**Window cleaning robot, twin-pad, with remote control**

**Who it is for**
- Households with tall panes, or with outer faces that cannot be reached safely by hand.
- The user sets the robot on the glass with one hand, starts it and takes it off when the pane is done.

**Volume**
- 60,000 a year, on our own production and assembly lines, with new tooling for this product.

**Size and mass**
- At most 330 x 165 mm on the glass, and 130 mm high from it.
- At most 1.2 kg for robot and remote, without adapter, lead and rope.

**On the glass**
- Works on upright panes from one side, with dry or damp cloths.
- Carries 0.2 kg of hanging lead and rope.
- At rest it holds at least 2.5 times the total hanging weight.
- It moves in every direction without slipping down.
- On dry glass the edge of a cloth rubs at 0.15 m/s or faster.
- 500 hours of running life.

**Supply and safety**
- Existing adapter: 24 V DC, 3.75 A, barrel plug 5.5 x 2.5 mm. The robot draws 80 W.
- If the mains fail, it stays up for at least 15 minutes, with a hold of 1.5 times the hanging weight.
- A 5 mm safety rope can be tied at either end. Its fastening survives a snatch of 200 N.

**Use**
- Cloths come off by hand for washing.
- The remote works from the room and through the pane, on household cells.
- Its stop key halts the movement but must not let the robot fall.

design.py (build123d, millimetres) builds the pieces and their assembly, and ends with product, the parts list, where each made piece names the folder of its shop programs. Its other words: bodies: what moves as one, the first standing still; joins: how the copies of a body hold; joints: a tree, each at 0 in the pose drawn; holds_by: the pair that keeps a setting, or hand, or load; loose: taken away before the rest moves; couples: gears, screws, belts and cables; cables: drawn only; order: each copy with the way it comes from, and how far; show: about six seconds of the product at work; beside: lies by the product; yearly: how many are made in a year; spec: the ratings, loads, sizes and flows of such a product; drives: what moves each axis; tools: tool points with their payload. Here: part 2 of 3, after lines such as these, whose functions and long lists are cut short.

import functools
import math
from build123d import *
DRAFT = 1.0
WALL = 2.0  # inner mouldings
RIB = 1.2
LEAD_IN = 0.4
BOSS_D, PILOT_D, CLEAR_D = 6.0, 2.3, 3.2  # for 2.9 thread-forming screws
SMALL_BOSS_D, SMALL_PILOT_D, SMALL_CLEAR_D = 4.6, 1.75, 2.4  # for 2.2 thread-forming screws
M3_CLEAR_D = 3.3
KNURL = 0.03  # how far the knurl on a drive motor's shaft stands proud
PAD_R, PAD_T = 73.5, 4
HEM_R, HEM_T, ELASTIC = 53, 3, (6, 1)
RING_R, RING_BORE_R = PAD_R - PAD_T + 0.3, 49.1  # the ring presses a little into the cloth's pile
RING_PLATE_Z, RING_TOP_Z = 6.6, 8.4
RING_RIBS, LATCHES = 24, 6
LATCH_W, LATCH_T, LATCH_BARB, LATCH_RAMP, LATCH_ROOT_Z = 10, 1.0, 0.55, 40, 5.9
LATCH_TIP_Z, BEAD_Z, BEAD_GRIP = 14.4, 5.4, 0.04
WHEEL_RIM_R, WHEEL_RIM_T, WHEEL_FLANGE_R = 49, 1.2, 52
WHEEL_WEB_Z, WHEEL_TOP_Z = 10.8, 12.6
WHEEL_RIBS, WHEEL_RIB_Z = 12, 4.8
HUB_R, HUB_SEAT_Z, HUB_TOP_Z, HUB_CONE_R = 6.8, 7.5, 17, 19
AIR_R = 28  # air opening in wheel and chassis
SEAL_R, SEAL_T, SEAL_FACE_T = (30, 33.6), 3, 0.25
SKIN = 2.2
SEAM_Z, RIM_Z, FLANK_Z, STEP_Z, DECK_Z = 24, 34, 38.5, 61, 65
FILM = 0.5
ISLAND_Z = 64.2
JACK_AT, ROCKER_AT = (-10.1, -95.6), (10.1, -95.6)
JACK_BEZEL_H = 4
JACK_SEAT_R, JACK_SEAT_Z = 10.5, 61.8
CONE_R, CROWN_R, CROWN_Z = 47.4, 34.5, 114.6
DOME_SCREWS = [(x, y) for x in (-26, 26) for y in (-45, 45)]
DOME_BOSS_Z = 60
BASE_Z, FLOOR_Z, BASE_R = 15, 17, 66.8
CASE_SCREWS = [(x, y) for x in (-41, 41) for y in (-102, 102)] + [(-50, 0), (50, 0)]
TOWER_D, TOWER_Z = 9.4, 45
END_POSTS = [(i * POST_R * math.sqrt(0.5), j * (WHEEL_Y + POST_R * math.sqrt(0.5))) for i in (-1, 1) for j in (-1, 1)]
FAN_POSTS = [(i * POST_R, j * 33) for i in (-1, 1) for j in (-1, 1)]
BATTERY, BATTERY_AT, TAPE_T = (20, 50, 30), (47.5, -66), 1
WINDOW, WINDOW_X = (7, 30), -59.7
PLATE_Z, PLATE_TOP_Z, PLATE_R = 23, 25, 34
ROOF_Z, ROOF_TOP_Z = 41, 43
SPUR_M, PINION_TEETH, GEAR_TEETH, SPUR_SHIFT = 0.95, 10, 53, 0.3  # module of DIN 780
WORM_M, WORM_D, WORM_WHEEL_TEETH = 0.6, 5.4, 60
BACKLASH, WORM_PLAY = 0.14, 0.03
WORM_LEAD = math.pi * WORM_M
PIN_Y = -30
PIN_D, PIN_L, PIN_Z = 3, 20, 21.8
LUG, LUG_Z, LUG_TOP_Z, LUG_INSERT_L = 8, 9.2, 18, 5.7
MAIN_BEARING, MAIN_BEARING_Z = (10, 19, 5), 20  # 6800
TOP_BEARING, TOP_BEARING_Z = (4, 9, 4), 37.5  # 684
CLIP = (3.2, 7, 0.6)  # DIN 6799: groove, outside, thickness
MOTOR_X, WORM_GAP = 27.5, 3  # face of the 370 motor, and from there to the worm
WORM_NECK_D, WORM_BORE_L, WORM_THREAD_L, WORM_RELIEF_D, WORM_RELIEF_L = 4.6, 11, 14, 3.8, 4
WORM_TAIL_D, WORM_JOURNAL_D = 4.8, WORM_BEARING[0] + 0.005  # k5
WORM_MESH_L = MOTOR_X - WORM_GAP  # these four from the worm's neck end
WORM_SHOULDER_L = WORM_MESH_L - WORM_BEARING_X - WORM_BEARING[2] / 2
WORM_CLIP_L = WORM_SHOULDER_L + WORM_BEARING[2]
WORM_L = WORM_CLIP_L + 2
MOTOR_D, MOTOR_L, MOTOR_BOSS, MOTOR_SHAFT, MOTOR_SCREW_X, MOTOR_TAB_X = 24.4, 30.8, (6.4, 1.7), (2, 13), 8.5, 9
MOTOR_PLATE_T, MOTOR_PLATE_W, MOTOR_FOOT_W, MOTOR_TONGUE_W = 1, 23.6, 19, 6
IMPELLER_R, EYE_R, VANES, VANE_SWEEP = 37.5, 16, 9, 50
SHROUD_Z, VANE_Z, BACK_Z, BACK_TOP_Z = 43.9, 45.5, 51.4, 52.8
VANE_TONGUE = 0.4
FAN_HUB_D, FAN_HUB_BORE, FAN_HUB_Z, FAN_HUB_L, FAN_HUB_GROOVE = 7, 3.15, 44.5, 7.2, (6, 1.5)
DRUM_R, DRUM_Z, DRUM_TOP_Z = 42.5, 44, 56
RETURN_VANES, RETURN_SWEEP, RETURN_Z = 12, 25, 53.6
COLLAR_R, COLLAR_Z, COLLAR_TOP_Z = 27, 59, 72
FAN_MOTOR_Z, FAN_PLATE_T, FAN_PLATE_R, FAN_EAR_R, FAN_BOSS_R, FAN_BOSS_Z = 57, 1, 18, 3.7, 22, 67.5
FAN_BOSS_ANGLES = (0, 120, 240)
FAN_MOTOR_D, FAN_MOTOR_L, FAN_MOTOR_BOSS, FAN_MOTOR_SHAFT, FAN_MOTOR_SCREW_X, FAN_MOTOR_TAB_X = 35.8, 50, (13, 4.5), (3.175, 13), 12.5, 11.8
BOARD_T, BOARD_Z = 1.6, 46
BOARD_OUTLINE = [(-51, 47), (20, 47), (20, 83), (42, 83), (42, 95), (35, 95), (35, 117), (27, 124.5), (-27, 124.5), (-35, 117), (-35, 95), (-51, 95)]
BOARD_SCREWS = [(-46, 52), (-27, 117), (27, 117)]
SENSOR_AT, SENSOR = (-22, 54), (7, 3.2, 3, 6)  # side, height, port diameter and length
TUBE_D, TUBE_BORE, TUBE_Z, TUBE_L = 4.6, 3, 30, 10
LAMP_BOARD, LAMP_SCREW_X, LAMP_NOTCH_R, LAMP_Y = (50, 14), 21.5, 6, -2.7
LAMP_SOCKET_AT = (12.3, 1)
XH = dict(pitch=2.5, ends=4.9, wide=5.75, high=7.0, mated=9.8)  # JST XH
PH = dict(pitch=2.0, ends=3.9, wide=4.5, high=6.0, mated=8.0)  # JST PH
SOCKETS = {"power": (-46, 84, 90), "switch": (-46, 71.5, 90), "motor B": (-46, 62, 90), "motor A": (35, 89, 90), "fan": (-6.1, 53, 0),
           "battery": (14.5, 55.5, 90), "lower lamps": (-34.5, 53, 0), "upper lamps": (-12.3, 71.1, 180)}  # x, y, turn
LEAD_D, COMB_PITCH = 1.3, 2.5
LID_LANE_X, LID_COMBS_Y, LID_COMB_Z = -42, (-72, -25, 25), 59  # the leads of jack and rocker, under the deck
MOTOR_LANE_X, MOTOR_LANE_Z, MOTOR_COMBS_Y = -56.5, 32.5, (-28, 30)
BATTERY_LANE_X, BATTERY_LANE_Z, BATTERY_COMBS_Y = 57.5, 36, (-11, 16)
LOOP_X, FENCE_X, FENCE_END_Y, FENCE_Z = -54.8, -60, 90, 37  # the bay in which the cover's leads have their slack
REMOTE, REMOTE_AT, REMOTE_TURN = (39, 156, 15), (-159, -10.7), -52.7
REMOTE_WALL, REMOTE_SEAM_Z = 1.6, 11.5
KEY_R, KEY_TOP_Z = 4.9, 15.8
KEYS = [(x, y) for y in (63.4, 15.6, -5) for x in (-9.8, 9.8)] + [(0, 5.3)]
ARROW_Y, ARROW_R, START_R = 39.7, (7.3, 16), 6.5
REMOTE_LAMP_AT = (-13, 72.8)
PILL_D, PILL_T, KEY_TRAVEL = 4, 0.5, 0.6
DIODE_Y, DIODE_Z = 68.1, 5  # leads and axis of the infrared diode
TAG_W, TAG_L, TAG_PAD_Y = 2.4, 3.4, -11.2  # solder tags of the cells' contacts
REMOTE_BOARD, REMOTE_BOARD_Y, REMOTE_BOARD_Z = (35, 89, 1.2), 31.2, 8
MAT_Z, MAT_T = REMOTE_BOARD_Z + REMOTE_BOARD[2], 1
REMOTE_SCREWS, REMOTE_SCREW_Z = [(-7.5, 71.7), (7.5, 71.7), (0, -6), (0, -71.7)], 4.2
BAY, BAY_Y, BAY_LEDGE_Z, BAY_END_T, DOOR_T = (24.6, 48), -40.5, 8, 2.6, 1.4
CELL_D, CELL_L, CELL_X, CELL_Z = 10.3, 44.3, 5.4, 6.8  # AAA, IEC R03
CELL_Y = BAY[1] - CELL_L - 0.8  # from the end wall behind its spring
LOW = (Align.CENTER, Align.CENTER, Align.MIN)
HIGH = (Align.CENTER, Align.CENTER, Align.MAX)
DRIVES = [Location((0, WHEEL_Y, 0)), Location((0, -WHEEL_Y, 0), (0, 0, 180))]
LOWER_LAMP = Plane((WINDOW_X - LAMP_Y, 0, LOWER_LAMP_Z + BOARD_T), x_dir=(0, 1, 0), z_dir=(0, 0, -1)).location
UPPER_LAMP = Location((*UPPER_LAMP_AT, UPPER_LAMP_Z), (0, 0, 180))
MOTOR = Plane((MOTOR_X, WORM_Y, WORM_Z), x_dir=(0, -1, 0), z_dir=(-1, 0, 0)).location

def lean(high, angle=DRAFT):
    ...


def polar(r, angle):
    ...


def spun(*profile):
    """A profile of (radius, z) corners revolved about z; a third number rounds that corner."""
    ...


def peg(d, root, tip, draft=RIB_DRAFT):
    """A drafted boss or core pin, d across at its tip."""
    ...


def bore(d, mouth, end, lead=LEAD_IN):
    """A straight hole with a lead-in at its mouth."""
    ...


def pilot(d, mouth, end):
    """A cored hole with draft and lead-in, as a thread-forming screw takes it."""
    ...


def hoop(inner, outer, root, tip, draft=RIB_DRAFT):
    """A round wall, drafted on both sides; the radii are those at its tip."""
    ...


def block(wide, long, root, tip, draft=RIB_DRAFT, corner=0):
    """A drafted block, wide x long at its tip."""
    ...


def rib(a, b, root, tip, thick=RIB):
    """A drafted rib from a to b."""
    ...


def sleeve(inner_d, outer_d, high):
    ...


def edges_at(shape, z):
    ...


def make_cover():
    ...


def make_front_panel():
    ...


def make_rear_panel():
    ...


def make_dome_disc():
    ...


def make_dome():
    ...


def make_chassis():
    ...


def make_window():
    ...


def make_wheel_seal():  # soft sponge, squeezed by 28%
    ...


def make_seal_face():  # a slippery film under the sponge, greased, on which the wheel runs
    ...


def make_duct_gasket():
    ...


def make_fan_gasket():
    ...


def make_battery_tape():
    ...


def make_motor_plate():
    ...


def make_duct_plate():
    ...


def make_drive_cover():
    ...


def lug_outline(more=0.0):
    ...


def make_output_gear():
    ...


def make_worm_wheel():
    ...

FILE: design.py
@functools.cache
def make_worm():
    tip_r, root_r = WORM_D / 2 + WORM_M, WORM_D / 2 - 1.25 * WORM_M
    half = lambda r: WORM_LEAD / 4 + WORM_PLAY / 2 + (r - WORM_D / 2) * math.tan(math.radians(20))
    with BuildPart() as turn:  # one turn of the groove
        with BuildLine() as path:
            Helix(WORM_LEAD, WORM_LEAD, WORM_D / 2)
        with BuildSketch(Plane.XZ):
            Polygon((root_r, -half(root_r)), (tip_r + 0.2, -half(tip_r + 0.2)), (tip_r + 0.2, half(tip_r + 0.2)), (root_r, half(root_r)), align=None)
        sweep(path=path.wire(), is_frenet=True)
    with BuildPart() as worm:
        neck_r, relief_r, tail_r, journal_r = WORM_NECK_D / 2, WORM_RELIEF_D / 2, WORM_TAIL_D / 2, WORM_JOURNAL_D / 2
        start, end = WORM_MESH_L - WORM_THREAD_L / 2, WORM_MESH_L + WORM_THREAD_L / 2
        add(spun((0, 0), (neck_r - 0.3, 0), (neck_r, 0.3), (neck_r, start - WORM_RELIEF_L), (relief_r, start - WORM_RELIEF_L), (relief_r, start), (tip_r - WORM_M, start), (tip_r, start + WORM_M),
                 (tip_r, end - WORM_M), (tip_r - WORM_M, end), (relief_r, end), (relief_r, end + WORM_RELIEF_L), (tail_r, end + WORM_RELIEF_L), (tail_r, WORM_SHOULDER_L),
                 (journal_r, WORM_SHOULDER_L), (journal_r, WORM_L - 0.3), (journal_r - 0.3, WORM_L), (0, WORM_L)))
        for k in range(math.floor(start / WORM_LEAD) - 1, math.ceil(end / WORM_LEAD) + 1):
            with Locations((0, 0, k * WORM_LEAD)):
                add(turn.part, mode=Mode.SUBTRACT)
        with Locations((0, 0, WORM_CLIP_L)):  # groove of the DIN 6799 clip
            add(sleeve(CLIP[0], CLIP[1], CLIP[2] + 0.05), mode=Mode.SUBTRACT)
        bore_r = MOTOR_SHAFT[0] / 2
        add(spun((0, 0), (bore_r + 0.3, 0), (bore_r, 0.3), (bore_r, WORM_BORE_L), (0, WORM_BORE_L + 0.6)), mode=Mode.SUBTRACT)
    return worm.part


# ---------------------------------------------------------------- wheels and pads


def rim_r(z):
    return WHEEL_RIM_R - lean(WHEEL_WEB_Z - z)


@functools.cache
def make_wheel():
    web = WHEEL_TOP_Z - WHEEL_WEB_Z
    with BuildPart() as wheel:
        add(spun((0, HUB_SEAT_Z), (HUB_R, HUB_SEAT_Z), (HUB_CONE_R, WHEEL_WEB_Z), (HUB_CONE_R, WHEEL_TOP_Z), (HUB_R + 0.2, HUB_SEAT_Z + web), (HUB_R, HUB_TOP_Z), (0, HUB_TOP_Z)))
        lip_r = WHEEL_RIM_R - WHEEL_RIM_T  # the rim is a thin lip, free of the ribs, which springs against the ring's bead
        add(spun((AIR_R, WHEEL_WEB_Z), (lip_r, WHEEL_WEB_Z), (lip_r + 0.1, PAD_T + 0.5), (WHEEL_RIM_R - 0.3, PAD_T + 0.5), (rim_r(BEAD_Z - 0.2), BEAD_Z - 0.2),
                 (WHEEL_RIM_R, WHEEL_WEB_Z), (WHEEL_FLANGE_R, WHEEL_WEB_Z), (WHEEL_FLANGE_R, WHEEL_TOP_Z), (AIR_R, WHEEL_TOP_Z)))
        add(hoop(4.2, 5.8, HUB_SEAT_Z, PAD_T + 0.3, DRAFT))  # keeps the screw's head off the cloth
        with BuildPart():
            with PolarLocations(0, WHEEL_RIBS):
                add(rib((5, 0), (lip_r - 1.5, 0), WHEEL_TOP_Z, WHEEL_RIB_Z))
            add(spun((0, HUB_SEAT_Z + 1), (HUB_R, HUB_SEAT_Z + 1), (HUB_CONE_R - 1, WHEEL_WEB_Z + 0.6), (HUB_CONE_R - 1, HUB_TOP_Z), (0, HUB_TOP_Z)), mode=Mode.SUBTRACT)
        with BuildSketch(Plane.XY.offset(WHEEL_WEB_Z)):  # notches for the ring's latches
            with PolarLocations(WHEEL_FLANGE_R, LATCHES):
                Rectangle(10, LATCH_W + 0.4)
            Circle(WHEEL_RIM_R, mode=Mode.SUBTRACT)
        extrude(amount=web, mode=Mode.SUBTRACT)
        for z, more in ((LUG_Z, 0), (HUB_TOP_Z - LEAD_IN, 0.08), (HUB_TOP_Z, LEAD_IN)):
            with BuildSketch(Plane.XY.offset(z)):
                add(lug_outline(more))
        loft(ruled=True, mode=Mode.SUBTRACT)
        add(bore(M3_CLEAR_D, HUB_SEAT_Z, LUG_Z, 0.1), mode=Mode.SUBTRACT)
    return wheel.part


def ring_bore():
    """The ring's bore, which ends in the ramp with which each latch bears on the wheel's edge."""
    ramp = [(r, WHEEL_TOP_Z + (WHEEL_RIM_R - r) * math.tan(math.radians(LATCH_RAMP))) for r in (RING_BORE_R, WHEEL_RIM_R - 1)]
    return spun((0, 0), (RING_BORE_R + lean(WHEEL_TOP_Z), 0), *ramp, (0, ramp[1][1]))


def latch_wells():
    """The room round each latch, down to its root."""
    return [place * block(2 * LATCH_T + 2.6, LATCH_W + 2.6, WHEEL_TOP_Z, LATCH_ROOT_Z) for place in PolarLocations(RING_BORE_R, LATCHES)]


@functools.cache
def make_pad_ring():
    collar_r, barb_r, barb_z = RING_BORE_R + 1.9, WHEEL_RIM_R - LATCH_BARB, WHEEL_TOP_Z + lean(LATCH_BARB, LATCH_RAMP)
    bead_r = rim_r(BEAD_Z) - BEAD_GRIP
    with BuildPart() as ring:
        add(spun((RING_BORE_R - 1, WHEEL_RIB_Z), (collar_r - 0.1, WHEEL_RIB_Z), (collar_r, RING_PLATE_Z), (RING_R - 2.9, RING_PLATE_Z), (RING_R - 2.8, PAD_T), (RING_R, PAD_T, 2),
                 (RING_R, RING_TOP_Z, 1.5), (collar_r, RING_TOP_Z), (collar_r - 0.1, WHEEL_WEB_Z), (RING_BORE_R - 1, WHEEL_WEB_Z)))
        with PolarLocations(0, RING_RIBS, 180 / RING_RIBS):
            add(rib((collar_r - 1, 0), (RING_R - 2, 0), RING_PLATE_Z + 0.5, PAD_T))
        with PolarLocations(collar_r, LATCHES):  # floors of the latches' wells
            add(block(3.2, LATCH_W + 5.6, RING_PLATE_Z + 0.5, WHEEL_RIB_Z))
        add(latch_wells(), mode=Mode.SUBTRACT)
        with BuildPart():  # latches, sloped both ways, so that the ring is pulled off by hand for washing
            add(spun((barb_r, LATCH_ROOT_Z), (RING_BORE_R + LATCH_T + 0.15, LATCH_ROOT_Z), (RING_BORE_R + LATCH_T, LATCH_TIP_Z), (RING_BORE_R + 0.2, LATCH_TIP_Z), (barb_r, barb_z + 0.2)))
            with BuildPart(mode=Mode.INTERSECT):
                with PolarLocations(RING_BORE_R, LATCHES):
                    add(block(8, LATCH_W - 0.1, LATCH_ROOT_Z, LATCH_TIP_Z))
        add(ring_bore(), mode=Mode.SUBTRACT)
        add(spun((RING_BORE_R + 0.3, BEAD_Z - 0.45), (RING_BORE_R + 0.3, BEAD_Z + 0.45), (bead_r, BEAD_Z + 0.1), (bead_r, BEAD_Z - 0.1)))  # this bead seals on the wheel's rim
    return ring.part


def make_pad():
    with BuildPart() as pad:
        add(spun((0, 0), (PAD_R, 0, PAD_T + 2), (PAD_R, RING_TOP_Z), (PAD_R - PAD_T, RING_TOP_Z), (PAD_R - PAD_T, PAD_T, 2), (0, PAD_T)))
    return pad.part


def make_pad_hem():
    with BuildPart() as hem:
        with BuildSketch():
            Circle(PAD_R - 1)
            Circle(HEM_R, mode=Mode.SUBTRACT)
        extrude(amount=HEM_T)
    return hem.part


# ---------------------------------------------------------------- fan


def vanes(thick):
    with BuildSketch() as blades:
        with BuildLine() as line:
            ThreePointArc(polar(EYE_R + 2.2, 0), polar((EYE_R + IMPELLER_R) / 2, -0.58 * VANE_SWEEP), polar(IMPELLER_R - 1.5, -VANE_SWEEP))
        with PolarLocations(0, VANES):
            SlotArc(line.wire(), thick)
    return blades.sketch


@functools.cache
def make_impeller_hub():  # knurled and grooved, so that the impeller neither turns nor slides on it
    outer, inner, (groove_d, groove_w), middle = FAN_HUB_D / 2, FAN_HUB_BORE / 2, FAN_HUB_GROOVE, FAN_HUB_L / 2
    with BuildPart() as hub:
        add(spun((inner, 0), (outer, 0), (outer, middle - groove_w / 2), (groove_d / 2, middle - groove_w / 2), (groove_d / 2, middle + groove_w / 2), (outer, middle + groove_w / 2),
                 (outer, FAN_HUB_L), (inner + 0.3, FAN_HUB_L), (inner, FAN_HUB_L - 0.3)))
    return hub.part


@functools.cache
def make_impeller():
    dish_z, dish_r, boss_r = FAN_HUB_Z + FAN_HUB_L, FAN_MOTOR_BOSS[0] / 2 + 0.8, FAN_HUB_D / 2 + 1.8
    with BuildPart() as impeller:
        add(spun((FAN_HUB_GROOVE[0] / 2, FAN_HUB_Z), (boss_r, FAN_HUB_Z, 0.8), (boss_r + 0.3, dish_z - 1.4, 1.5), (dish_r + 0.6, dish_z - 1.4), (dish_r + 1.7, BACK_Z), (IMPELLER_R, BACK_Z), (IMPELLER_R, BACK_TOP_Z),
                 (dish_r + 1.1, BACK_TOP_Z), (dish_r, dish_z), (FAN_HUB_GROOVE[0] / 2, dish_z)))
        for face in (Plane.XY.offset(BACK_Z) * vanes(RIB + 0.15)).faces():
            add(Solid.make_loft([face.outer_wire(), min((Plane.XY.offset(VANE_Z - VANE_TONGUE) * vanes(RIB)).faces(), key=lambda f: (f.center() - face.center()).length).outer_wire()], True))
        with Locations((0, 0, FAN_HUB_Z)):
            add(make_impeller_hub(), mode=Mode.SUBTRACT)
    return impeller.part


@functools.cache
def make_impeller_shroud():
    with BuildPart() as shroud:
        add(spun((EYE_R, SHROUD_Z), (IMPELLER_R, SHROUD_Z), (IMPELLER_R, VANE_Z), (EYE_R, VANE_Z, 0.4)))
        with BuildSketch(Plane.XY.offset(VANE_Z)):  # grooves that locate the vanes for welding
            add(vanes(RIB + 0.1))
        extrude(amount=-VANE_TONGUE, mode=Mode.SUBTRACT)
    return shroud.part


FAN_BOSSES = [polar(FAN_BOSS_R, angle) for angle in FAN_BOSS_ANGLES]
FAN_PLATE_HOLES = [((0, 0), FAN_MOTOR_BOSS[0] + 0.1), *[((side * FAN_MOTOR_SCREW_X, 0), M3_CLEAR_D) for side in (-1, 1)], *[(place, CLEAR_D) for place in FAN_BOSSES]]


def make_fan_plate():  # the motor's hot face is bolted to this steel, which lies in the fan's draught
    with BuildPart() as plate:
        with BuildSketch() as outline:
            Circle(FAN_PLATE_R)
            for place in FAN_BOSSES:
                SlotCenterPoint(Vector(place) / 2, place, 2 * FAN_EAR_R)
            fillet([v for v in outline.vertices() if abs(math.hypot(v.X, v.Y) - FAN_PLATE_R) < 0.01], 2)
            for place, d in FAN_PLATE_HOLES:
                with Locations(place):
                    Circle(d / 2, mode=Mode.SUBTRACT)
        extrude(amount=FAN_PLATE_T)
    return plate.part


@functools.cache
def make_fan_housing():
    inner_r = COLLAR_R - WALL
    with BuildPart() as housing:
        add(spun((DRUM_R - WALL, DRUM_Z), (DRUM_R, DRUM_Z), (DRUM_R - 0.2, DRUM_TOP_Z + 1, 4), (COLLAR_R, COLLAR_Z, 1.5), (COLLAR_R - 0.2, COLLAR_TOP_Z), (inner_r + 0.2, COLLAR_TOP_Z),
                 (inner_r, FAN_MOTOR_Z), (COLLAR_R, FAN_MOTOR_Z), (DRUM_R - WALL - 0.2, DRUM_TOP_Z - 0.6, 2)))
        with BuildSketch(Plane.XY.offset(DRUM_Z)):
            for x, y in FAN_POSTS:
                SlotCenterPoint((x / 2, y / 2), (x, y), 8)
            Circle(DRUM_R - WALL / 2, mode=Mode.SUBTRACT)
            with Locations(*FAN_POSTS):
                Circle(CLEAR_D / 2, mode=Mode.SUBTRACT)
        extrude(amount=WALL)
        with PolarLocations(0, RETURN_VANES):  # return vanes, which take the swirl out of the air on its way inward
            add(rib(polar(IMPELLER_R, 0), polar(COLLAR_R + 1, RETURN_SWEEP), FAN_MOTOR_Z + 0.2, RETURN_Z))
        with PolarLocations(0, 6):  # guide vanes, which centre the can
            add(rib((FAN_MOTOR_D / 2 + 0.15, 0), (inner_r + 1, 0), FAN_MOTOR_Z, FAN_BOSS_Z, 1.4))
        with Locations(*[Rot(0, 0, angle) * Pos(FAN_BOSS_R, 0) for angle in FAN_BOSS_ANGLES]):  # bosses of the fan plate
            add([peg(BOSS_D, FAN_MOTOR_Z, FAN_BOSS_Z), rib((0, 0), (inner_r + 1 - FAN_BOSS_R, 0), FAN_MOTOR_Z, FAN_BOSS_Z, 4)])
            add(pilot(PILOT_D, FAN_MOTOR_Z, FAN_BOSS_Z - 1.2), mode=Mode.SUBTRACT)
        with PolarLocations(COLLAR_R - 1, 2, 90):  # notches for the motor's wires
            add(block(8, 9, COLLAR_TOP_Z, COLLAR_TOP_Z - 3, 20), mode=Mode.SUBTRACT)
    return housing.part


# ---------------------------------------------------------------- boards


def make_main_board():
    with BuildPart() as board:
        with BuildSketch() as outline:
            Polygon(*BOARD_OUTLINE, align=None)
            fillet(outline.vertices(), 1.5)
            with Locations(*BOARD_SCREWS):
                Circle(CLEAR_D / 2, mode=Mode.SUBTRACT)
        extrude(amount=BOARD_T)
    return board.part


def make_lamp_board():
    with BuildPart() as board:
        with BuildSketch():
            RectangleRounded(*LAMP_BOARD, 1.5)
            with Locations((0, LAMP_BOARD[1] / 2)):
                Circle(LAMP_NOTCH_R, mode=Mode.SUBTRACT)
            with Locations((-LAMP_SCREW_X, 0), (LAMP_SCREW_X, 0)):
                Circle(SMALL_CLEAR_D / 2, mode=Mode.SUBTRACT)
        extrude(amount=BOARD_T)
    return board.part


def make_remote_board():
    with BuildPart() as board:
        with BuildSketch():
            with Locations((0, REMOTE_BOARD_Y)):
                RectangleRounded(*REMOTE_BOARD[:2], 1)
            with Locations(*REMOTE_SCREWS[:3]):
                Circle(SMALL_CLEAR_D / 2, mode=Mode.SUBTRACT)
        extrude(amount=REMOTE_BOARD[2])
    return board.part


def make_pressure_tube():
    with BuildPart() as tube:
        with BuildSketch():
            Circle(TUBE_D / 2)
            Circle(TUBE_BORE / 2 - 0.1, mode=Mode.SUBTRACT)
        extrude(amount=TUBE_L)
    return tube.part


# ---------------------------------------------------------------- remote


def remote_body(root, tip, inset=0.0):
    """One half of the remote's case, from the seam outward."""
    more = lean(tip - root, DRAFT)
    return block(REMOTE[0] - 2 * inset - 2 * more, REMOTE[1] - 2 * inset - 2 * more, root, tip, DRAFT, 1)


@functools.cache
def make_remote_top():
    under, end_y = REMOTE[2] - REMOTE_WALL, REMOTE[1] / 2
    with BuildPart() as top:
        add(remote_body(REMOTE_SEAM_Z, REMOTE[2]))
        fillet(edges_at(top, REMOTE[2]), 0.4)
        add(remote_body(REMOTE_SEAM_Z, under, REMOTE_WALL), mode=Mode.SUBTRACT)
        with Locations(*REMOTE_SCREWS):
            add(peg(SMALL_BOSS_D, under, MAT_Z))
            add(pilot(SMALL_PILOT_D, MAT_Z, REMOTE[2] - 0.8), mode=Mode.SUBTRACT)
        with GridLocations(REMOTE[0] - 2 * REMOTE_WALL - 1.3, 30, 2, 2), Locations((0, BAY_Y)):  # tabs that line up the halves
            add(block(1, 8, under, REMOTE_SEAM_Z - 2))
        with GridLocations(REMOTE[0] - 2 * REMOTE_WALL - 0.4, 30, 2, 2), Locations((0, BAY_Y)):
            add(block(1.2, 8, under, REMOTE_SEAM_Z))
        for y in (BAY_Y - 12, BAY_Y + 12):  # these hold the cells down
            add(rib((-BAY[0] / 2, y), (BAY[0] / 2, y), under, CELL_Z + CELL_D / 2 + 0.1, 1))
        add([rib((-x, y), (x, y), under, MAT_Z + MAT_T, 1) for x, y in ((2, 63.4), (2, 15.6), (15, -12))])  # these hold the keypad down
        add([rib((side * 9, 5.3), (side * 15, 5.3), under, MAT_Z + MAT_T, 1) for side in (-1, 1)])
        with Locations((0, end_y - REMOTE_WALL / 2 - 0.1)):  # closes the notch over the infrared diode
            add(block(5.2, REMOTE_WALL - 0.3, REMOTE_SEAM_Z, REMOTE_BOARD_Z))
        with BuildSketch(Plane.XY.offset(under)):
            with Locations(*KEYS):
                Circle(KEY_R + 0.25)
            with Locations((0, ARROW_Y)):
                Circle(ARROW_R[1] + 0.25)
            with Locations(REMOTE_LAMP_AT):
                Circle(0.75)
        extrude(amount=REMOTE_WALL, mode=Mode.SUBTRACT)
    return top.part


@functools.cache
def make_remote_base():
    wide, long = BAY
    scoop_y, scoop_z = BAY_Y + long / 2 + 0.9, DOOR_T + 1
    with BuildPart() as base:
        add(remote_body(REMOTE_SEAM_Z, 0))
        fillet(edges_at(base, 0), 0.8)
        add(remote_body(REMOTE_SEAM_Z, REMOTE_WALL, REMOTE_WALL), mode=Mode.SUBTRACT)
        for k, place in enumerate(REMOTE_SCREWS):
            with Locations(place):
                add(peg(6.8, REMOTE_WALL, REMOTE_BOARD_Z if k < 3 else MAT_Z))
                add(peg(4.6, 0, REMOTE_SCREW_Z), mode=Mode.SUBTRACT)
                add(bore(SMALL_CLEAR_D, REMOTE_SCREW_Z, MAT_Z, 0.1), mode=Mode.SUBTRACT)
        for y in (REMOTE_BOARD_Y - 14, ARROW_Y, REMOTE_BOARD_Y + 28):  # these back the board under the keys
            for side in (-1, 1):
                add(rib((side * 13, y), (side * (REMOTE[0] / 2 - 1), y), REMOTE_WALL, REMOTE_BOARD_Z, 1))
        with Locations((0, scoop_y)):  # a scoop lets a fingernail under the door's end
            add(block(8, 5, REMOTE_WALL, scoop_z + REMOTE_WALL, 50, 1.5))
        with Locations((0, BAY_Y)):  # battery bay
            add(block(wide + 2.8, long + 2 * BAY_END_T - 1, REMOTE_WALL, BAY_LEDGE_Z))
            with GridLocations(0, long + BAY_END_T, 1, 2):
                add(block(wide - 1, BAY_END_T - 0.2, REMOTE_WALL, REMOTE_SEAM_Z - 0.4))
            add(block(wide, long + 0.2, 0, BAY_LEDGE_Z), mode=Mode.SUBTRACT)
            add(block(wide + 0.2, long + 2.8, 0, DOOR_T), mode=Mode.SUBTRACT)
        with Locations((0, scoop_y)):
            add(block(7, 4, 0, scoop_z, 50, 1), mode=Mode.SUBTRACT)
        with BuildSketch(Plane.XZ.offset(-REMOTE[1] / 2 - 1)):  # notch for the infrared diode
            with Locations((0, DIODE_Z)):
                Circle(2.7)
            Polygon((-2.7, DIODE_Z), (2.7, DIODE_Z), (2.85, REMOTE_SEAM_Z), (-2.85, REMOTE_SEAM_Z), align=None)
        extrude(amount=REMOTE_WALL + 1.4, mode=Mode.SUBTRACT)
    return base.part


@functools.cache
def make_remote_door():
    edge = BAY[0] / 2 - 0.15
    with BuildPart() as door:
        with BuildSketch():
            RectangleRounded(2 * edge, BAY[1] + 2.4, 1)
        extrude(amount=DOOR_T)
        with BuildPart():  # two catches, sloped both ways
            with BuildSketch(Plane.XZ):
                Polygon((edge - 1.05, DOOR_T), (edge, DOOR_T), (edge - 0.07, BAY_LEDGE_Z - 0.1), (edge + 0.55, BAY_LEDGE_Z + 0.25), (edge + 0.55, BAY_LEDGE_Z + 0.7), (edge - 0.3, BAY_LEDGE_Z + 2.2), (edge - 0.97, BAY_LEDGE_Z + 2.2), align=None)
                mirror(about=Plane.YZ)
            extrude(amount=6, both=True)
            add(block(2 * BAY[0], 8, DOOR_T, REMOTE_SEAM_Z), mode=Mode.INTERSECT)
    return door.part


def key_pills():
    return KEYS + [(0, ARROW_Y)] + [(x, ARROW_Y + y) for x, y in (polar(sum(ARROW_R) / 2, a) for a in range(0, 360, 90))]

@functools.cache
def make_keypad():
    mat, foot, middle = MAT_Z + MAT_T, MAT_Z + 1.5, (START_R + ARROW_R[0]) / 2
    with BuildPart() as keypad:
        with BuildSketch(Plane.XY.offset(MAT_Z)):
            with Locations((0, REMOTE_BOARD_Y - 2.4)):
                RectangleRounded(REMOTE_BOARD[0] + 0.4, REMOTE_BOARD[1] - 5.6, 2)
            with Locations(*REMOTE_SCREWS[:3]):
                Circle(SMALL_BOSS_D / 2 + 0.1, mode=Mode.SUBTRACT)
            with Locations((0, DIODE_Y + 2)):  # clears the diode's leads
                RectangleRounded(5.6, 7, 1, mode=Mode.SUBTRACT)
        extrude(amount=MAT_T)
        for places, r in ((KEYS, KEY_R), ([(0, ARROW_Y)], ARROW_R[1])):
            with Locations(*places):  # each key stands on a thin cone that springs it back
                add(spun((0, MAT_Z), (r + 1.2, MAT_Z), (r + 1.2, mat), (r, foot + 0.7), (r - 0.05, KEY_TOP_Z, 0.6), (0, KEY_TOP_Z)))
                add(spun((0, MAT_Z), (r + 0.5, MAT_Z), (r + 0.5, mat - 0.2), (r - 0.3, foot), (0, foot)), mode=Mode.SUBTRACT)
        with Locations((0, ARROW_Y)):  # the start key has a cone of its own, on a foot that stands on the board inside the arrow ring
            add(spun((middle - 0.4, MAT_Z), (middle + 0.4, MAT_Z), (middle + 0.4, mat - 0.2), (middle + 0.75, foot), (middle - 0.75, foot), (middle - 0.4, mat - 0.2)))
            for side in (-1, 1):
                add(spun((middle + side * 0.75, foot), (middle + side * 1.05, foot + 0.6), (middle + side * 1.5, foot)), mode=Mode.SUBTRACT)
            add(spun((START_R - 0.25, KEY_TOP_Z), (START_R - 0.2, foot + 0.7), (middle - 0.1, mat), (middle + 0.1, mat), (ARROW_R[0] + 0.2, foot + 0.7), (ARROW_R[0] + 0.25, KEY_TOP_Z)), mode=Mode.SUBTRACT)
        with Locations(*key_pills()):  # each carbon pill is cured onto one of these
            add(peg(PILL_D, foot, MAT_Z + KEY_TRAVEL + PILL_T))
    return keypad.part


# ---------------------------------------------------------------- bought parts


def pan_screw(d, length, head_d, head_h, point):
    with BuildPart() as screw:
        add(spun((0, -length), (0.3 if point > 1 else d / 2 - point, -length), (d / 2, point - length), (d / 2, 0), (head_d / 2, 0), (head_d / 2, head_h, 0.55 * head_h), (0, head_h)))
        with BuildSketch(Plane.XY.offset(head_h)):
            Rectangle(0.55 * head_d, 0.13 * head_d)
            Rectangle(0.13 * head_d, 0.55 * head_d)
        extrude(amount=-0.6 * head_h, mode=Mode.SUBTRACT)
    return screw.part


def make_clip():  # DIN 6799
    groove_d, outer_d, thick = CLIP
    with BuildPart() as clip:
        with BuildSketch():
            Circle(outer_d / 2)
            Circle(groove_d / 2, mode=Mode.SUBTRACT)
            Polygon((0, 1.35), (1, 1.35), (outer_d / 2, 1.9), (outer_d / 2, -1.9), (1, -1.35), (0, -1.35), align=None, mode=Mode.SUBTRACT)
        extrude(amount=thick)
    return clip.part


def bearing_rings(size, inner_d):
    bore_d, outer_d, wide = size
    with BuildPart() as outer:
        add(sleeve(inner_d + 0.04, outer_d, wide))
        with Locations((0, 0, 0), (0, 0, wide - 0.3)):  # the seals lie back from the faces
            Cylinder((inner_d + 2 * outer_d) / 6, 0.3, align=LOW, mode=Mode.SUBTRACT)
    return sleeve(bore_d, inner_d, wide), outer.part


def dowel(d, length):
    with BuildPart() as pin:
        Cylinder(d / 2, length, align=LOW)
        chamfer(pin.edges().filter_by(GeomType.CIRCLE), 0.1 * d)
    return pin.part


def can_motor(d, length, boss, shaft, screw_x, tab_x, tab_l, knurl, vented):
    """Can and shaft of a brushed motor; its face lies on z = 0 and the shaft points to +z."""
    with BuildPart() as can:
        add(spun((0, boss[1]), (boss[0] / 2, boss[1]), (boss[0] / 2, 0), (d / 2, 0, 0.9), (d / 2, 2 - length), (d / 2 - 0.5, 2 - length), (d / 2 - 0.5, -length),
                 (boss[0] / 2, -length), (boss[0] / 2, -length - tab_l + 1, 0.5), (0, -length - tab_l + 1)))
        Cylinder(shaft[0] / 2 + 0.02, 2 * boss[1] + 8, mode=Mode.SUBTRACT)
        with Locations((-screw_x, 0), (screw_x, 0)):
            Cylinder(1.5, 4.5, align=HIGH, mode=Mode.SUBTRACT)
        with Locations((-tab_x, 0, -length), (tab_x, 0, -length)):
            Box(0.4, d / 10, tab_l, align=HIGH)
        if vented:
            with Locations((0, d / 2, -12), (0, -d / 2, -12)):
                Box(0.35 * d, 4, 12, mode=Mode.SUBTRACT)
            with BuildSketch(Plane.XY.offset(-length)):
                with PolarLocations(0.3 * d, 4, 45):
                    SlotOverall(7, 2.2, rotation=90)
            extrude(amount=2, mode=Mode.SUBTRACT)
    with BuildPart() as spindle:
        add(spun((0, -boss[1] - 3.9), (shaft[0] / 2, -boss[1] - 3.9), (shaft[0] / 2, boss[1] + 2), (shaft[0] / 2 + knurl, boss[1] + 2.2), (shaft[0] / 2 + knurl, shaft[1] - 0.3),
                 (shaft[0] / 2 - 0.2, shaft[1]), (0, shaft[1])))
    return can.part, spindle.part


def make_key_pill():
    with BuildPart() as pill:
        Cylinder(PILL_D / 2, PILL_T, align=LOW)
    return pill.part


def make_battery():
    with BuildPart() as pack:
        Box(*BATTERY, align=LOW)
        fillet(pack.edges(), 2)
    return pack.part


def make_pressure_sensor():
    side, high, port_d, port_l = SENSOR
    with BuildPart() as sensor:
        Box(side, side, high, align=HIGH)
        add(spun((0, -high), (port_d / 2, -high), (port_d / 2, 0.4 - high - port_l), (port_d / 2 - 0.3, -high - port_l), (0.5, -high - port_l), (0.5, -high - 1), (0, -high - 1)))
    return sensor.part


def connector(series, pins):
    """Socket and keyed plug of a wire-to-board connector; the plug enters from +z."""
    long, wide = series["pitch"] * (pins - 1) + series["ends"], series["wide"]
    with BuildSketch(Plane.XY.offset(1.5)) as nose:
        Rectangle(long - 1.6, wide - 1.6)
        with Locations((0, 0.8 - wide / 2)):
            Rectangle(series["pitch"] * (pins - 1), 1.6)
    with BuildPart() as socket:
        Box(long, wide, series["high"], align=LOW)
        extrude(nose.sketch, series["high"], mode=Mode.SUBTRACT)
    with BuildPart() as plug:
        extrude(nose.sketch, series["high"] - 1.5)
        with Locations((0, 0, 1.5)):  # it grips at its ends
            Box(long - 1.54, wide - 2.4, series["high"] - 1.5, align=LOW)
        with Locations((0, 0, series["high"])):
            Box(long - 0.2, wide - 1.2, series["mated"] - series["high"], align=LOW)
        with Locations((0, 0, series["mated"])), GridLocations(series["pitch"], 0, pins, 1):
            Box(series["pitch"] - 0.7, 2, 1.5, align=HIGH, mode=Mode.SUBTRACT)
    return socket.part, plug.part


def make_rocker_housing():  # KCD11, 15 x 10.5
    with BuildPart() as housing:
        Box(15, 10.5, 1.5, align=LOW)
        fillet(housing.edges().filter_by(Axis.Z), 1)
        chamfer(housing.faces().sort_by(Axis.Z)[-1].edges(), 0.5)
        Box(13.2, 8.2, 10.5, align=HIGH)
        with BuildSketch(Plane.XZ):  # snap wedges
            Polygon((6.55, -0.8), (7.3, -2.4), (6.55, -6.8), align=None)
            mirror(about=Plane.YZ)
        extrude(amount=1.9, both=True)
        with Locations((0, 0, -4)):
            Box(11.2, 6.8, 15, align=LOW, mode=Mode.SUBTRACT)
        with Locations(Location((0, 0, 0.75), (90, 0, 0))):
            Cylinder(0.65, 7.7, mode=Mode.SUBTRACT)
        with Locations((0, 0, -10.5), (5, 0, -10.5)):
            Box(0.8, 2.8, 6, align=HIGH)
    return housing.part


def make_rocker():
    with BuildPart() as level:
        with BuildSketch(Plane.XZ):
            Circle(5.45)
            Polygon((0, 1.05), (5.45, 2.11), (5.45, -2), (-5.45, -2), (-5.45, 2.11), align=None, mode=Mode.INTERSECT)
        extrude(amount=3.25, both=True)
        Cylinder(0.6, 7.6, rotation=(90, 0, 0))
    with BuildPart() as rocker:
        with Locations(Location((0, 0, 0.75), (0, -11, 0))):
            add(level.part)
    return rocker.part


def make_jack():  # DC-022, for a 5.5 x 2.5 plug
    with BuildPart() as body:
        Cylinder(6, 14, align=HIGH)
        Box(12, 11, 28, mode=Mode.INTERSECT)
        add(spun((0, 0), (6.9, 0), (6.9, 1.2, 1), (3.7, JACK_BEZEL_H, 0.5), (0, JACK_BEZEL_H)))
        with Locations((0, 0, JACK_BEZEL_H)):
            Cylinder(3.15, 10, align=HIGH, mode=Mode.SUBTRACT)
    return body.part


def make_jack_contacts():
    with BuildPart() as metal:
        with Locations((0, 0, JACK_BEZEL_H - 10)):
            Cylinder(1.22, 9, align=LOW)
        fillet(metal.edges().group_by(Axis.Z)[-1], 0.7)
        with Locations((0, 0, -14)), GridLocations(0, 4, 1, 3):
            Box(2.2, 0.4, 4.5, align=HIGH)
    return metal.part


def make_jack_nut():
    with BuildPart() as nut:
        with BuildSketch(Plane.XY.offset(-2)):
            RegularPolygon(7, 6, major_radius=False, rotation=30)
            Circle(6.02, mode=Mode.SUBTRACT)
        extrude(amount=-4.3)
    return nut.part


def make_cell():
    with BuildPart() as cell:
        add(spun((0, 0), (CELL_D / 2, 0, 0.5), (CELL_D / 2, CELL_L - 1.2, 0.5), (1.85, CELL_L - 1.2), (1.85, CELL_L), (0, CELL_L)))
    return cell.part


def cell_contact(springs, pips):
    """A contact plate that clips over an end wall of the bay; that wall's face lies on y = 0, the cells at +y. One for a single cell has a solder tag."""
    xs, top = [*springs, *pips], REMOTE_SEAM_Z - 0.4
    with BuildPart() as contact:
        with BuildSketch(Plane.YZ.offset(min(xs) - 4)):
            Polygon((0, 2.5), (0.3, 2.5), (0.3, top + 0.3), (-BAY_END_T - 0.3, top + 0.3), (-BAY_END_T - 0.3, top - 2.5), (0.1 - BAY_END_T, top - 2.5), (-BAY_END_T, top), (0, top), align=None)
        extrude(amount=max(xs) - min(xs) + 8)
        if len(xs) == 1:
            with Locations((xs[0], -BAY_END_T, REMOTE_BOARD_Z - 0.3)):
                Box(TAG_W, 0.3, 1.2, align=(Align.CENTER, Align.MAX, Align.MIN))
                Box(TAG_W, TAG_L, 0.3, align=(Align.CENTER, Align.MAX, Align.MIN))
        with Locations(*[Location((x, 0.3, CELL_Z), (-90, 0, 0)) for x in springs]):
            if springs:
                Cone(3.4, 1.8, CELL_Y - 0.27, align=LOW)
        with Locations(*[Location((x, 0.3, CELL_Z), (-90, 0, 0)) for x in pips]):
            if pips:
                Cone(2.2, 1.5, 0.7, align=LOW)
    return contact.part


# ---------------------------------------------------------------- places

PINION_TURN = 90  # a tooth of the pinion faces the output gear, and one of the worm wheel the worm
GEAR_TURN = PINION_TURN - 180 + 180 / GEAR_TEETH
WORM_TURN = -360 * WORM_MESH_L / WORM_LEAD % 360
WHEELS = [d * Rot(0, 0, GEAR_TURN) for d in DRIVES]
MOTORS = [d * MOTOR for d in DRIVES]
WORMS = [m * Location((0, 0, WORM_GAP), (0, 0, WORM_TURN)) for m in MOTORS]
FAN_MOTOR = Location((0, 0, FAN_MOTOR_Z), (180, 0, 0))
JACK = Location((*JACK_AT, ISLAND_Z), (0, 0, 90))
ROCKER = Location((*ROCKER_AT, ISLAND_Z), (0, 0, -90))
HANDSET = Location((*REMOTE_AT, 0), (0, 0, REMOTE_TURN))
UPWARD = Rot(180, 0, 0)
PLUGS = {name: Location((x, y, BOARD_Z + BOARD_T), (0, 0, turn)) for name, (x, y, turn) in SOCKETS.items()}
LAMP_PLUGS = [p * Plane((*LAMP_SOCKET_AT, -PH["wide"] / 2), x_dir=(-1, 0, 0), z_dir=(0, 1, 0)).location for p in (LOWER_LAMP, UPPER_LAMP)]
TWO_WAY, FOUR_WAY = ["switch", "motor B", "motor A"], ["power", "fan"]
BAY_ENDS = [HANDSET * Location((0, BAY_Y - BAY[1] / 2 - 0.1, 0)), HANDSET * Location((0, BAY_Y + BAY[1] / 2 + 0.1, 0), (0, 0, 180))]

if __name__ == "__main__":
    screw, long_screw, small_screw = pan_screw(2.9, 9.5, 5.5, 2.4, 2.3), pan_screw(2.9, 13, 5.5, 2.4, 2.3), pan_screw(2.2, 6.5, 4.2, 1.8, 1.8)
    remote_screw, motor_screw, wheel_screw = pan_screw(2.2, 9.5, 4.2, 1.8, 1.8), pan_screw(3, 4, 5.6, 2.4, 0.35), pan_screw(3, 8, 5.6, 2.4, 0.35)
    main_inner, main_outer = bearing_rings(MAIN_BEARING, 12.9)
    top_inner, top_outer = bearing_rings(TOP_BEARING, 5.6)
    drive_can, drive_shaft = can_motor(MOTOR_D, MOTOR_L, MOTOR_BOSS, MOTOR_SHAFT, MOTOR_SCREW_X, MOTOR_TAB_X, 2.5, KNURL, False)
    fan_can, fan_shaft = can_motor(FAN_MOTOR_D, FAN_MOTOR_L, FAN_MOTOR_BOSS, FAN_MOTOR_SHAFT, FAN_MOTOR_SCREW_X, FAN_MOTOR_TAB_X, 4.5, 0, True)
    (xh2_socket, xh2_plug), (xh3_socket, xh3_plug), (xh4_socket, xh4_plug), (ph6_socket, ph6_plug) = connector(XH, 2), connector(XH, 3), connector(XH, 4), connector(PH, 6)
    seal, pad, hem, motor_plate, lamp_board, cell = make_wheel_seal(), make_pad(), make_pad_hem(), make_motor_plate(), make_lamp_board(), make_cell()
    gear_pin, insert, washer, clip, seal_face = dowel(PIN_D, PIN_L), sleeve(3, 4, -LUG_INSERT_L), sleeve(3.2, 7, 0.5), make_clip(), make_seal_face()
    elastic, pill = sleeve(2 * HEM_R, 2 * (HEM_R + ELASTIC[0]), ELASTIC[1]), make_key_pill()
    assembly = Compound(children=[
        Location() * make_chassis(),  # Chassis-1
        Location() * make_cover(),  # Cover-1
        Location() * make_dome(),  # Dome-1
        Location((0, 0, DECK_Z - FILM)) * make_front_panel(),  # Front panel-1
        Location((0, 0, DECK_Z - FILM)) * make_rear_panel(),  # Rear panel-1
        Location((0, 0, CROWN_Z - FILM)) * make_dome_disc(),  # Dome disc-1
        JACK * make_jack(),  # Jack-1
        JACK * make_jack_contacts(),  # Jack contacts-1
        JACK * Pos(0, 0, 2 + JACK_SEAT_Z - ISLAND_Z) * make_jack_nut(),  # Jack nut-1
        ROCKER * make_rocker_housing(),  # Switch-1
        ROCKER * make_rocker(),  # Switch rocker-1
        Location((WINDOW_X, 0, BASE_Z)) * make_window(),  # Window-1
        Location((0, 0, PLATE_Z)) * make_duct_gasket(),  # Duct gasket-1
        Location() * make_duct_plate(),  # Duct plate-1
        Location() * make_drive_cover(),  # Drive cover-1
        *[d * Pos(0, 0, WHEEL_TOP_Z + SEAL_FACE_T) * seal for d in DRIVES],  # Wheel seal
        *[d * Pos(0, 0, WHEEL_TOP_Z) * seal_face for d in DRIVES],  # Seal face
        *[m * drive_can for m in MOTORS],  # Drive motor
        *[m * drive_shaft for m in MOTORS],  # Drive motor shaft
        *[m * motor_plate for m in MOTORS],  # Motor plate
        *[m * Pos(x, 0, MOTOR_PLATE_T) * motor_screw for m in MOTORS for x in (-MOTOR_SCREW_X, MOTOR_SCREW_X)],  # Motor screw
        *[w * make_worm() for w in WORMS],  # Worm
        *[w * Pos(0, 0, WORM_SHOULDER_L) * top_outer for w in WORMS],  # Worm bearing outer
        *[w * Pos(0, 0, WORM_SHOULDER_L) * top_inner for w in WORMS],  # Worm bearing inner
        *[w * Pos(0, 0, WORM_CLIP_L) * clip for w in WORMS],  # Worm clip
        *[d * Location((0, PIN_Y, 0), (0, 0, PINION_TURN)) * make_worm_wheel() for d in DRIVES],  # Worm wheel
        *[d * Pos(0, PIN_Y, PIN_Z) * gear_pin for d in DRIVES],  # Gear pin
        *[w * make_output_gear() for w in WHEELS],  # Output gear
        *[w * Pos(0, 0, LUG_Z) * UPWARD * insert for w in WHEELS],  # Lug insert
        *[d * Pos(0, 0, MAIN_BEARING_Z) * main_outer for d in DRIVES],  # Main bearing outer
        *[d * Pos(0, 0, MAIN_BEARING_Z) * main_inner for d in DRIVES],  # Main bearing inner
        *[d * Pos(0, 0, TOP_BEARING_Z) * top_outer for d in DRIVES],  # Top bearing outer
        *[d * Pos(0, 0, TOP_BEARING_Z) * top_inner for d in DRIVES],  # Top bearing inner
        *[w * make_wheel() for w in WHEELS],  # Wheel
        *[w * Pos(0, 0, HUB_SEAT_Z - 0.5) * washer for w in WHEELS],  # Wheel washer
        *[w * Pos(0, 0, HUB_SEAT_Z - 0.5) * UPWARD * wheel_screw for w in WHEELS],  # Wheel screw
        *[w * make_pad_ring() for w in WHEELS],  # Pad ring
        *[w * pad for w in WHEELS],  # Pad
        *[w * Pos(0, 0, RING_TOP_Z) * hem for w in WHEELS],  # Pad hem
        *[w * Pos(0, 0, RING_TOP_Z + HEM_T) * elastic for w in WHEELS],  # Pad elastic
        Location((0, 0, ROOF_TOP_Z)) * make_fan_gasket(),  # Fan gasket-1
        Location() * make_fan_housing(),  # Fan housing-1
        FAN_MOTOR * fan_can,  # Fan motor-1
        FAN_MOTOR * fan_shaft,  # Fan motor shaft-1
        Location((0, 0, FAN_MOTOR_Z - FAN_PLATE_T)) * make_fan_plate(),  # Fan plate-1
        *[FAN_MOTOR * Pos(x, 0, FAN_PLATE_T) * motor_screw for x in (-FAN_MOTOR_SCREW_X, FAN_MOTOR_SCREW_X)],  # Fan motor screw
        *[Pos(x, y, FAN_MOTOR_Z - FAN_PLATE_T) * UPWARD * screw for x, y in FAN_BOSSES],  # Fan plate screw
        Location((0, 0, FAN_HUB_Z)) * make_impeller_hub(),  # Impeller hub-1
        Location() * make_impeller(),  # Impeller-1
        Location() * make_impeller_shroud(),  # Impeller shroud-1
        *[Pos(x, y, DRUM_Z + WALL) * long_screw for x, y in FAN_POSTS],  # Fan screw
        *[Pos(x, y, ROOF_TOP_Z) * screw for x, y in END_POSTS],  # Drive cover screw
        *[Pos(x, y, BOARD_Z + BOARD_T) * screw for x, y in BOARD_SCREWS],  # Board screw
        *[Pos(x, y, DOME_BOSS_Z - WALL) * UPWARD * screw for x, y in DOME_SCREWS],  # Dome screw
        *[Pos(x, y, TOWER_Z - WALL) * UPWARD * screw for x, y in CASE_SCREWS],  # Case screw
        Location((*BATTERY_AT, FLOOR_Z)) * make_battery_tape(),  # Battery tape-1
        Location((*BATTERY_AT, FLOOR_Z + TAPE_T)) * make_battery(),  # Battery-1
        Location((0, 0, BOARD_Z)) * make_main_board(),  # Main board-1
        Location((*SENSOR_AT, BOARD_Z)) * make_pressure_sensor(),  # Pressure sensor-1
        Location((*SENSOR_AT, TUBE_Z)) * make_pressure_tube(),  # Pressure tube-1
        *[p * lamp_board for p in (LOWER_LAMP, UPPER_LAMP)],  # Lamp board
        *[p * Pos(x, 0) * UPWARD * small_screw for p in (LOWER_LAMP, UPPER_LAMP) for x in (-LAMP_SCREW_X, LAMP_SCREW_X)],  # Lamp board screw
        *[PLUGS[name] * xh2_socket for name in TWO_WAY],  # Two-way socket
        *[PLUGS[name] * xh2_plug for name in TWO_WAY],  # Two-way plug
        PLUGS["battery"] * xh3_socket,  # Battery socket-1
        PLUGS["battery"] * xh3_plug,  # Battery plug-1
        *[PLUGS[name] * xh4_socket for name in FOUR_WAY],  # Power socket
        *[PLUGS[name] * xh4_plug for name in FOUR_WAY],  # Power plug
        *[PLUGS[name] * ph6_socket for name in ("lower lamps", "upper lamps")],  # Lamp socket
        *[p * ph6_socket for p in LAMP_PLUGS],  # Side socket
        *[p * ph6_plug for p in (PLUGS["lower lamps"], PLUGS["upper lamps"], *LAMP_PLUGS)],  # Lamp plug
        HANDSET * make_remote_base(),  # Remote base-1
        HANDSET * make_remote_top(),  # Remote top-1
        HANDSET * make_keypad(),  # Keypad-1
        *[HANDSET * Pos(x, y, MAT_Z + KEY_TRAVEL) * pill for x, y in key_pills()],  # Key pill
        HANDSET * Pos(0, 0, REMOTE_BOARD_Z) * make_remote_board(),  # Remote board-1
        HANDSET * Pos(0, BAY_Y) * make_remote_door(),  # Remote door-1
        *[HANDSET * Pos(x, y, REMOTE_SCREW_Z) * UPWARD * remote_screw for x, y in REMOTE_SCREWS],  # Remote screw
        BAY_ENDS[0] * cell_contact([-CELL_X], [CELL_X]),  # Bridge contact-1
        BAY_ENDS[1] * Pos(-CELL_X, 0) * cell_contact([0], []),  # Minus contact-1
        BAY_ENDS[1] * Pos(CELL_X, 0) * cell_contact([], [0]),  # Plus contact-1
        *[end * Location((-CELL_X, CELL_Y, CELL_Z), (-90, 0, 0)) * cell for end in BAY_ENDS],  # Cell
    ])


def spot(place, *point):
    return [round(v, 3) for v in (place * Pos(*point)).position]


def way(place, *direction):
    return [round(v, 4) for v in Vector(spot(place, *direction)) - place.position]


def copies(name, *numbers):
    return [f"{name}-{k}" for k in numbers]


def wire(colour, corners, d=LEAD_D):
    """A lead along straight runs, bent to a little over three diameters at each corner."""
    corners, radius = [Vector(p) for p in corners], 3.3 * d
    runs = [(b - a).normalized() for a, b in zip(corners, corners[1:])]
    through = [(corners[0], runs[0])]
    for corner, before, after in zip(corners[1:], runs, runs[1:]):
        back = radius * math.tan(math.radians(before.get_angle(after)) / 2)
        through += [(corner - before * back, before), (corner + after * back, after)]
    through.append((corners[-1], runs[-1]))
    kept = [step for k, step in enumerate(through) if not k or (step[0] - through[k - 1][0]).length > 0.2]
    return {"d": d, "finish": f"{colour} plastic", "through": [["body", [round(v, 2) for v in p], [round(v, 3) for v in along]] for p, along in kept]}


def pin(socket, k, pins, series=XH):
    return spot(PLUGS[socket], (k - (pins - 1) / 2) * series["pitch"], 0, series["mated"] - 1)


LANE_Z = 61.2  # wires arch over the plugs under the deck


def over_edge(plug, x, z):
    """From a lane at x and z beside the board, up and over its edge into a plug."""
    return [(x, plug[1], z), (x, plug[1], LANE_Z), (plug[0], plug[1], LANE_Z), plug]


def from_island(colour, tag, k, plug):
    """Through the cover's combs, two leads to a slot, and then in a loop that lets the cover be lifted clear of the fan motor."""
    x, z = LID_LANE_X + (1 - k // 2) * COMB_PITCH, DECK_Z - SKIN - 0.8 - 1.4 * (k % 2)
    start_y, loop_y, loop_z = -82 - 1.5 * k, 45 - 1.6 * k, 34 - 1.6 * k
    return wire(colour, [tag, (min(tag[0], 0), start_y, tag[2]), (x, start_y, z), (x, LID_COMBS_Y[-1] + 4, z), (LOOP_X, loop_y, z), (LOOP_X, loop_y, loop_z)] + over_edge(plug, LOOP_X, loop_z))


def motor_lead(colour, side, k):
    tab, z = spot(MOTORS[side], (2 * k - 1) * MOTOR_TAB_X, 0, -MOTOR_L - 1.6), MOTOR_LANE_Z - 1.6 * k
    if side:
        return wire(colour, [tab, (tab[0], tab[1], z), (tab[0], -45, z), (MOTOR_LANE_X, MOTOR_COMBS_Y[0] - 4, z)] + over_edge(pin("motor B", k, 2), MOTOR_LANE_X, z))
    plug = pin("motor A", k, 2)
    return wire(colour, [tab, (tab[0], tab[1], z), (tab[0], plug[1], z), (46, plug[1], z), (46, plug[1], LANE_Z), (plug[0], plug[1], LANE_Z), plug])


def fan_lead(colour, k):
    """Two leads a pole, one on each face of the motor's tab."""
    tab, plug = spot(FAN_MOTOR, (-1, 1)[k // 2] * FAN_MOTOR_TAB_X + (k % 2 - 0.5) * LEAD_D, 0, -FAN_MOTOR_L - 1.5), pin("fan", k, 4)
    return wire(colour, [tab, (tab[0], 22, tab[2]), (plug[0], COLLAR_R + 2.5, COLLAR_TOP_Z + 4), (plug[0], COLLAR_R + 2.5, LANE_Z), (*plug[:2], LANE_Z), plug])


def battery_lead(colour, k):
    plug, z = pin("battery", 2 - k, 3), BATTERY_LANE_Z + 1.7 * k
    return wire(colour, [(BATTERY_AT[0] + 4, BATTERY_AT[1] + BATTERY[1] / 2, z), (BATTERY_AT[0] + 4, -30, z), (BATTERY_LANE_X, BATTERY_COMBS_Y[0] - 4, z), (BATTERY_LANE_X, BATTERY_COMBS_Y[1] + 4, z),
                         (48, plug[1], 56), (30, plug[1], LANE_Z), (*plug[:2], LANE_Z), plug])


def lamp_lead(colour, side, k):
    end, plug = spot(LAMP_PLUGS[side], (2.5 - k) * PH["pitch"], 0, PH["mated"] - 1), pin(("lower lamps", "upper lamps")[side], k, 6, PH)
    x, z = -47 + 1.1 * k, 37 - 1.1 * k
    if side:  # a loop over the board, so that the cover can be lifted and the plug drawn
        out, back, far = 81 - k, 65 - k, 41 + k
        between = [(end[0], out, end[2]), (4, out, 57.5), (far, out, 57.5), (far, back, LANE_Z), (plug[0], back, LANE_Z)]
    else:
        between = [(-43, *end[1:]), (-43, end[1], z), (x, 42, z), (x, 42, 52), (plug[0], 44, LANE_Z)]
    return wire(colour, [end, *between, (*plug[:2], LANE_Z), plug], 0.9)


def made(folder, material, finish, **more):
    return {"folder": folder, "material": material, "finish": finish, **more}


def bought(name, material, finish, grams, **more):
    return {"bought": name, "material": material, "finish": finish, "grams": grams, **more}


def face_threads(x):
    return [{"male": False, "d": 3, "pitch": 0.5, "from": [side * x, 0, 0], "to": [side * x, 0, -4.4]} for side in (-1, 1)]


def down(*names, travel=40):
    return {"put": list(names), "from": [0, 0, 1], "travel": travel}


def up(*names, travel=40):
    return {"put": list(names), "from": [0, 0, -1], "travel": travel}


def drive_steps(n):
    """Output gear, motor and worm wheel of one drive; the worm wheel is slid into mesh and then pinned, and both stages are greased."""
    along = way(MOTORS[n - 1], 0, 0, 1)
    return [{"group": f"output {n}", "steps": [{"put": [f"Output gear-{n}"]}, up(f"Lug insert-{n}", travel=10)]},
            down(f"@output {n}"),
            {"group": f"motor {n}", "steps": [{"put": [f"Drive motor-{n}", f"Drive motor shaft-{n}"]}, {"put": [f"Motor plate-{n}"], "from": along, "travel": 20},
                                              {"put": copies("Motor screw", 2 * n - 1, 2 * n), "from": along, "travel": 15}, {"put": [f"Worm-{n}"], "from": along, "travel": 15},
                                              {"put": [f"Worm bearing outer-{n}", f"Worm bearing inner-{n}"], "from": along, "travel": 10},
                                              {"put": [f"Worm clip-{n}"], "from": way(WORMS[n - 1], -1, 0, 0), "travel": 10}]},
            down(f"@motor {n}"),
            {"put": [f"Worm wheel-{n}"], "path": [way(DRIVES[n - 1], 0, -3, 0), [0, 0, 30]]},
            down(f"Gear pin-{n}", travel=30)]


def wheel_steps(n):
    """The cloth is sewn first, as a cap with a gathered hem; its elastic is stretched to let the ring in."""
    return [up(f"Wheel-{n}", travel=20), up(f"Wheel washer-{n}", travel=15), up(f"Wheel screw-{n}", travel=15),
            {"group": f"pad {n}", "steps": [{"put": [f"Pad-{n}"]}, down(f"Pad hem-{n}", travel=15), down(f"Pad elastic-{n}", travel=15), down(f"Pad ring-{n}", travel=15)]}, up(f"@pad {n}", travel=20)]


def lamp_group(n):
    return {"group": f"lamps {n}", "steps": [{"put": [f"Lamp board-{n}"]}, (down, up)[n - 1](f"Side socket-{n}", travel=10)]}


DRIVE_MOTOR = "brushed DC motor 370, 24 V, 10000 rpm idle, 11 mN m at 7900 rpm and 0.56 A, knurled shaft"
FAN_DRIVE = "brushed DC motor 540, 15 V 46 W, 17 mN m at 20000 rpm"
DC_JACK = "DC barrel socket with conical bezel, panel 5.5 x 2.5, M12, 24 V 5 A"
SWITCH = "rectangular rocker switch 15 x 10.5, cut-out 13.5 x 8.5, 1-pole, 3 A"
SIDES = ((1, "A"), (2, "B"))
WHITE, BLACK = "white plastic", "black plastic"
SOCKET_COPIES = [*copies("Two-way socket", 1, 2, 3), "Battery socket-1", *copies("Power socket", 1, 2), *copies("Lamp socket", 1, 2)]
PLUG_COPIES = [*copies("Two-way plug", 1, 2, 3), "Battery plug-1", *copies("Power plug", 1, 2), *copies("Lamp plug", 1, 2)]
BODY = {1: ["Chassis", "Cover", "Dome", "Front panel", "Rear panel", "Dome disc", "Jack", "Jack contacts", "Jack nut", "Switch", "Window", "Duct gasket", "Duct plate", "Drive cover",
            "Fan gasket", "Fan housing", "Fan plate", "Fan motor", "Battery tape", "Battery", "Main board", "Pressure sensor", "Pressure tube", "Battery socket", "Battery plug"],
        2: ["Wheel seal", "Seal face", "Drive motor", "Motor plate", "Gear pin", "Main bearing outer", "Top bearing outer", "Worm bearing outer", "Fan motor screw", "Lamp board", "Lamp socket", "Side socket", "Power socket", "Power plug"],
        3: ["Board screw", "Fan plate screw", "Two-way socket", "Two-way plug"], 4: ["Motor screw", "Fan screw", "Drive cover screw", "Dome screw", "Lamp board screw", "Lamp plug"], 6: ["Case screw"]}
LID_PLUGS = ["Power plug-1", "Two-way plug-1", "Lamp plug-2"]  # they hang on the cover's leads
CONTACTS = ["Bridge contact-1", "Minus contact-1", "Plus contact-1"]
PILLS = copies("Key pill", *range(1, len(key_pills()) + 1))
JACK_TAGS = [spot(JACK, 0, y, -16.5) for y in (0, 4)]
SWITCH_TAGS = [spot(ROCKER, x, 0, -14.5) for x in (0, 5)]

product = {
    "name": "Twin-pad window cleaning robot with remote",
    "yearly": 60000,
    "pieces": {
        "Chassis": made("chassis", "ABS", BLACK),
        "Cover": made("cover", "ABS", WHITE),
        "Dome": made("dome", "ABS", WHITE),
        "Front panel": made("front_panel", "PC", BLACK),  # a smoked film that looks black, and passes infrared and the lamps' light
        "Rear panel": made("rear_panel", "PC", BLACK),
        "Dome disc": made("dome_disc", "PC", BLACK),
        "Window": made("window", "PC", "clear"),
        "Duct gasket": made("duct_gasket", "foam", "dark grey foam"),
        "Duct plate": made("duct_plate", "ABS", BLACK),
        "Drive cover": made("drive_cover", "ABS", BLACK),
        "Wheel seal": made("wheel_seal", "foam", "dark grey foam"),  # closed-cell EPDM sponge, 15 kPa at that squeeze: 11 N on the wheel, and 0.07 N m of drag
        "Seal face": made("seal_face", "PET", "white plastic"),
        "Motor plate": made("motor_plate", "galvanised steel DX51D", "zinc steel"),
        "Worm": made("worm", "brass C360", "brass"),
        "Worm wheel": made("worm_wheel", "acetal (POM)", WHITE),
        "Output gear": made("output_gear", "PA6", "#e9e4d2 plastic"),
        "Wheel": made("wheel", "ABS", BLACK),
        "Pad ring": made("pad_ring", "ABS", BLACK),
        "Pad": made("pad", "fabric", "#a3a4ae fabric"),
        "Pad hem": made("pad_hem", "fabric", "#a3a4ae fabric"),
        "Fan gasket": made("fan_gasket", "foam", "dark grey foam"),
        "Fan housing": made("fan_housing", "ABS", BLACK),
        "Fan plate": made("fan_plate", "galvanised steel DX51D", "zinc steel"),
        "Impeller hub": made("impeller_hub", "brass C360", "brass"),
        "Impeller": made("impeller", "PA6-GF30", "dark grey plastic"),
        "Impeller shroud": made("impeller_shroud", "PA6-GF30", "dark grey plastic"),
        "Battery tape": made("battery_tape", "foam", "white foam"),
        "Pressure tube": made("pressure_tube", "silicone", "white rubber"),
        "Main board": made("main_board", "FR4", "green plastic"),
        "Lamp board": made("lamp_board", "FR4", "green plastic"),
        "Remote base": made("remote_base", "ABS", BLACK),
        "Remote top": made("remote_top", "ABS", BLACK),
        "Remote door": made("remote_door", "ABS", BLACK),
        "Keypad": made("keypad", "silicone", "black rubber"),
        "Remote board": made("remote_board", "FR4", "green plastic"),
        "Drive motor": bought(DRIVE_MOTOR, "steel", "zinc steel", 50, threads=face_threads(MOTOR_SCREW_X)),
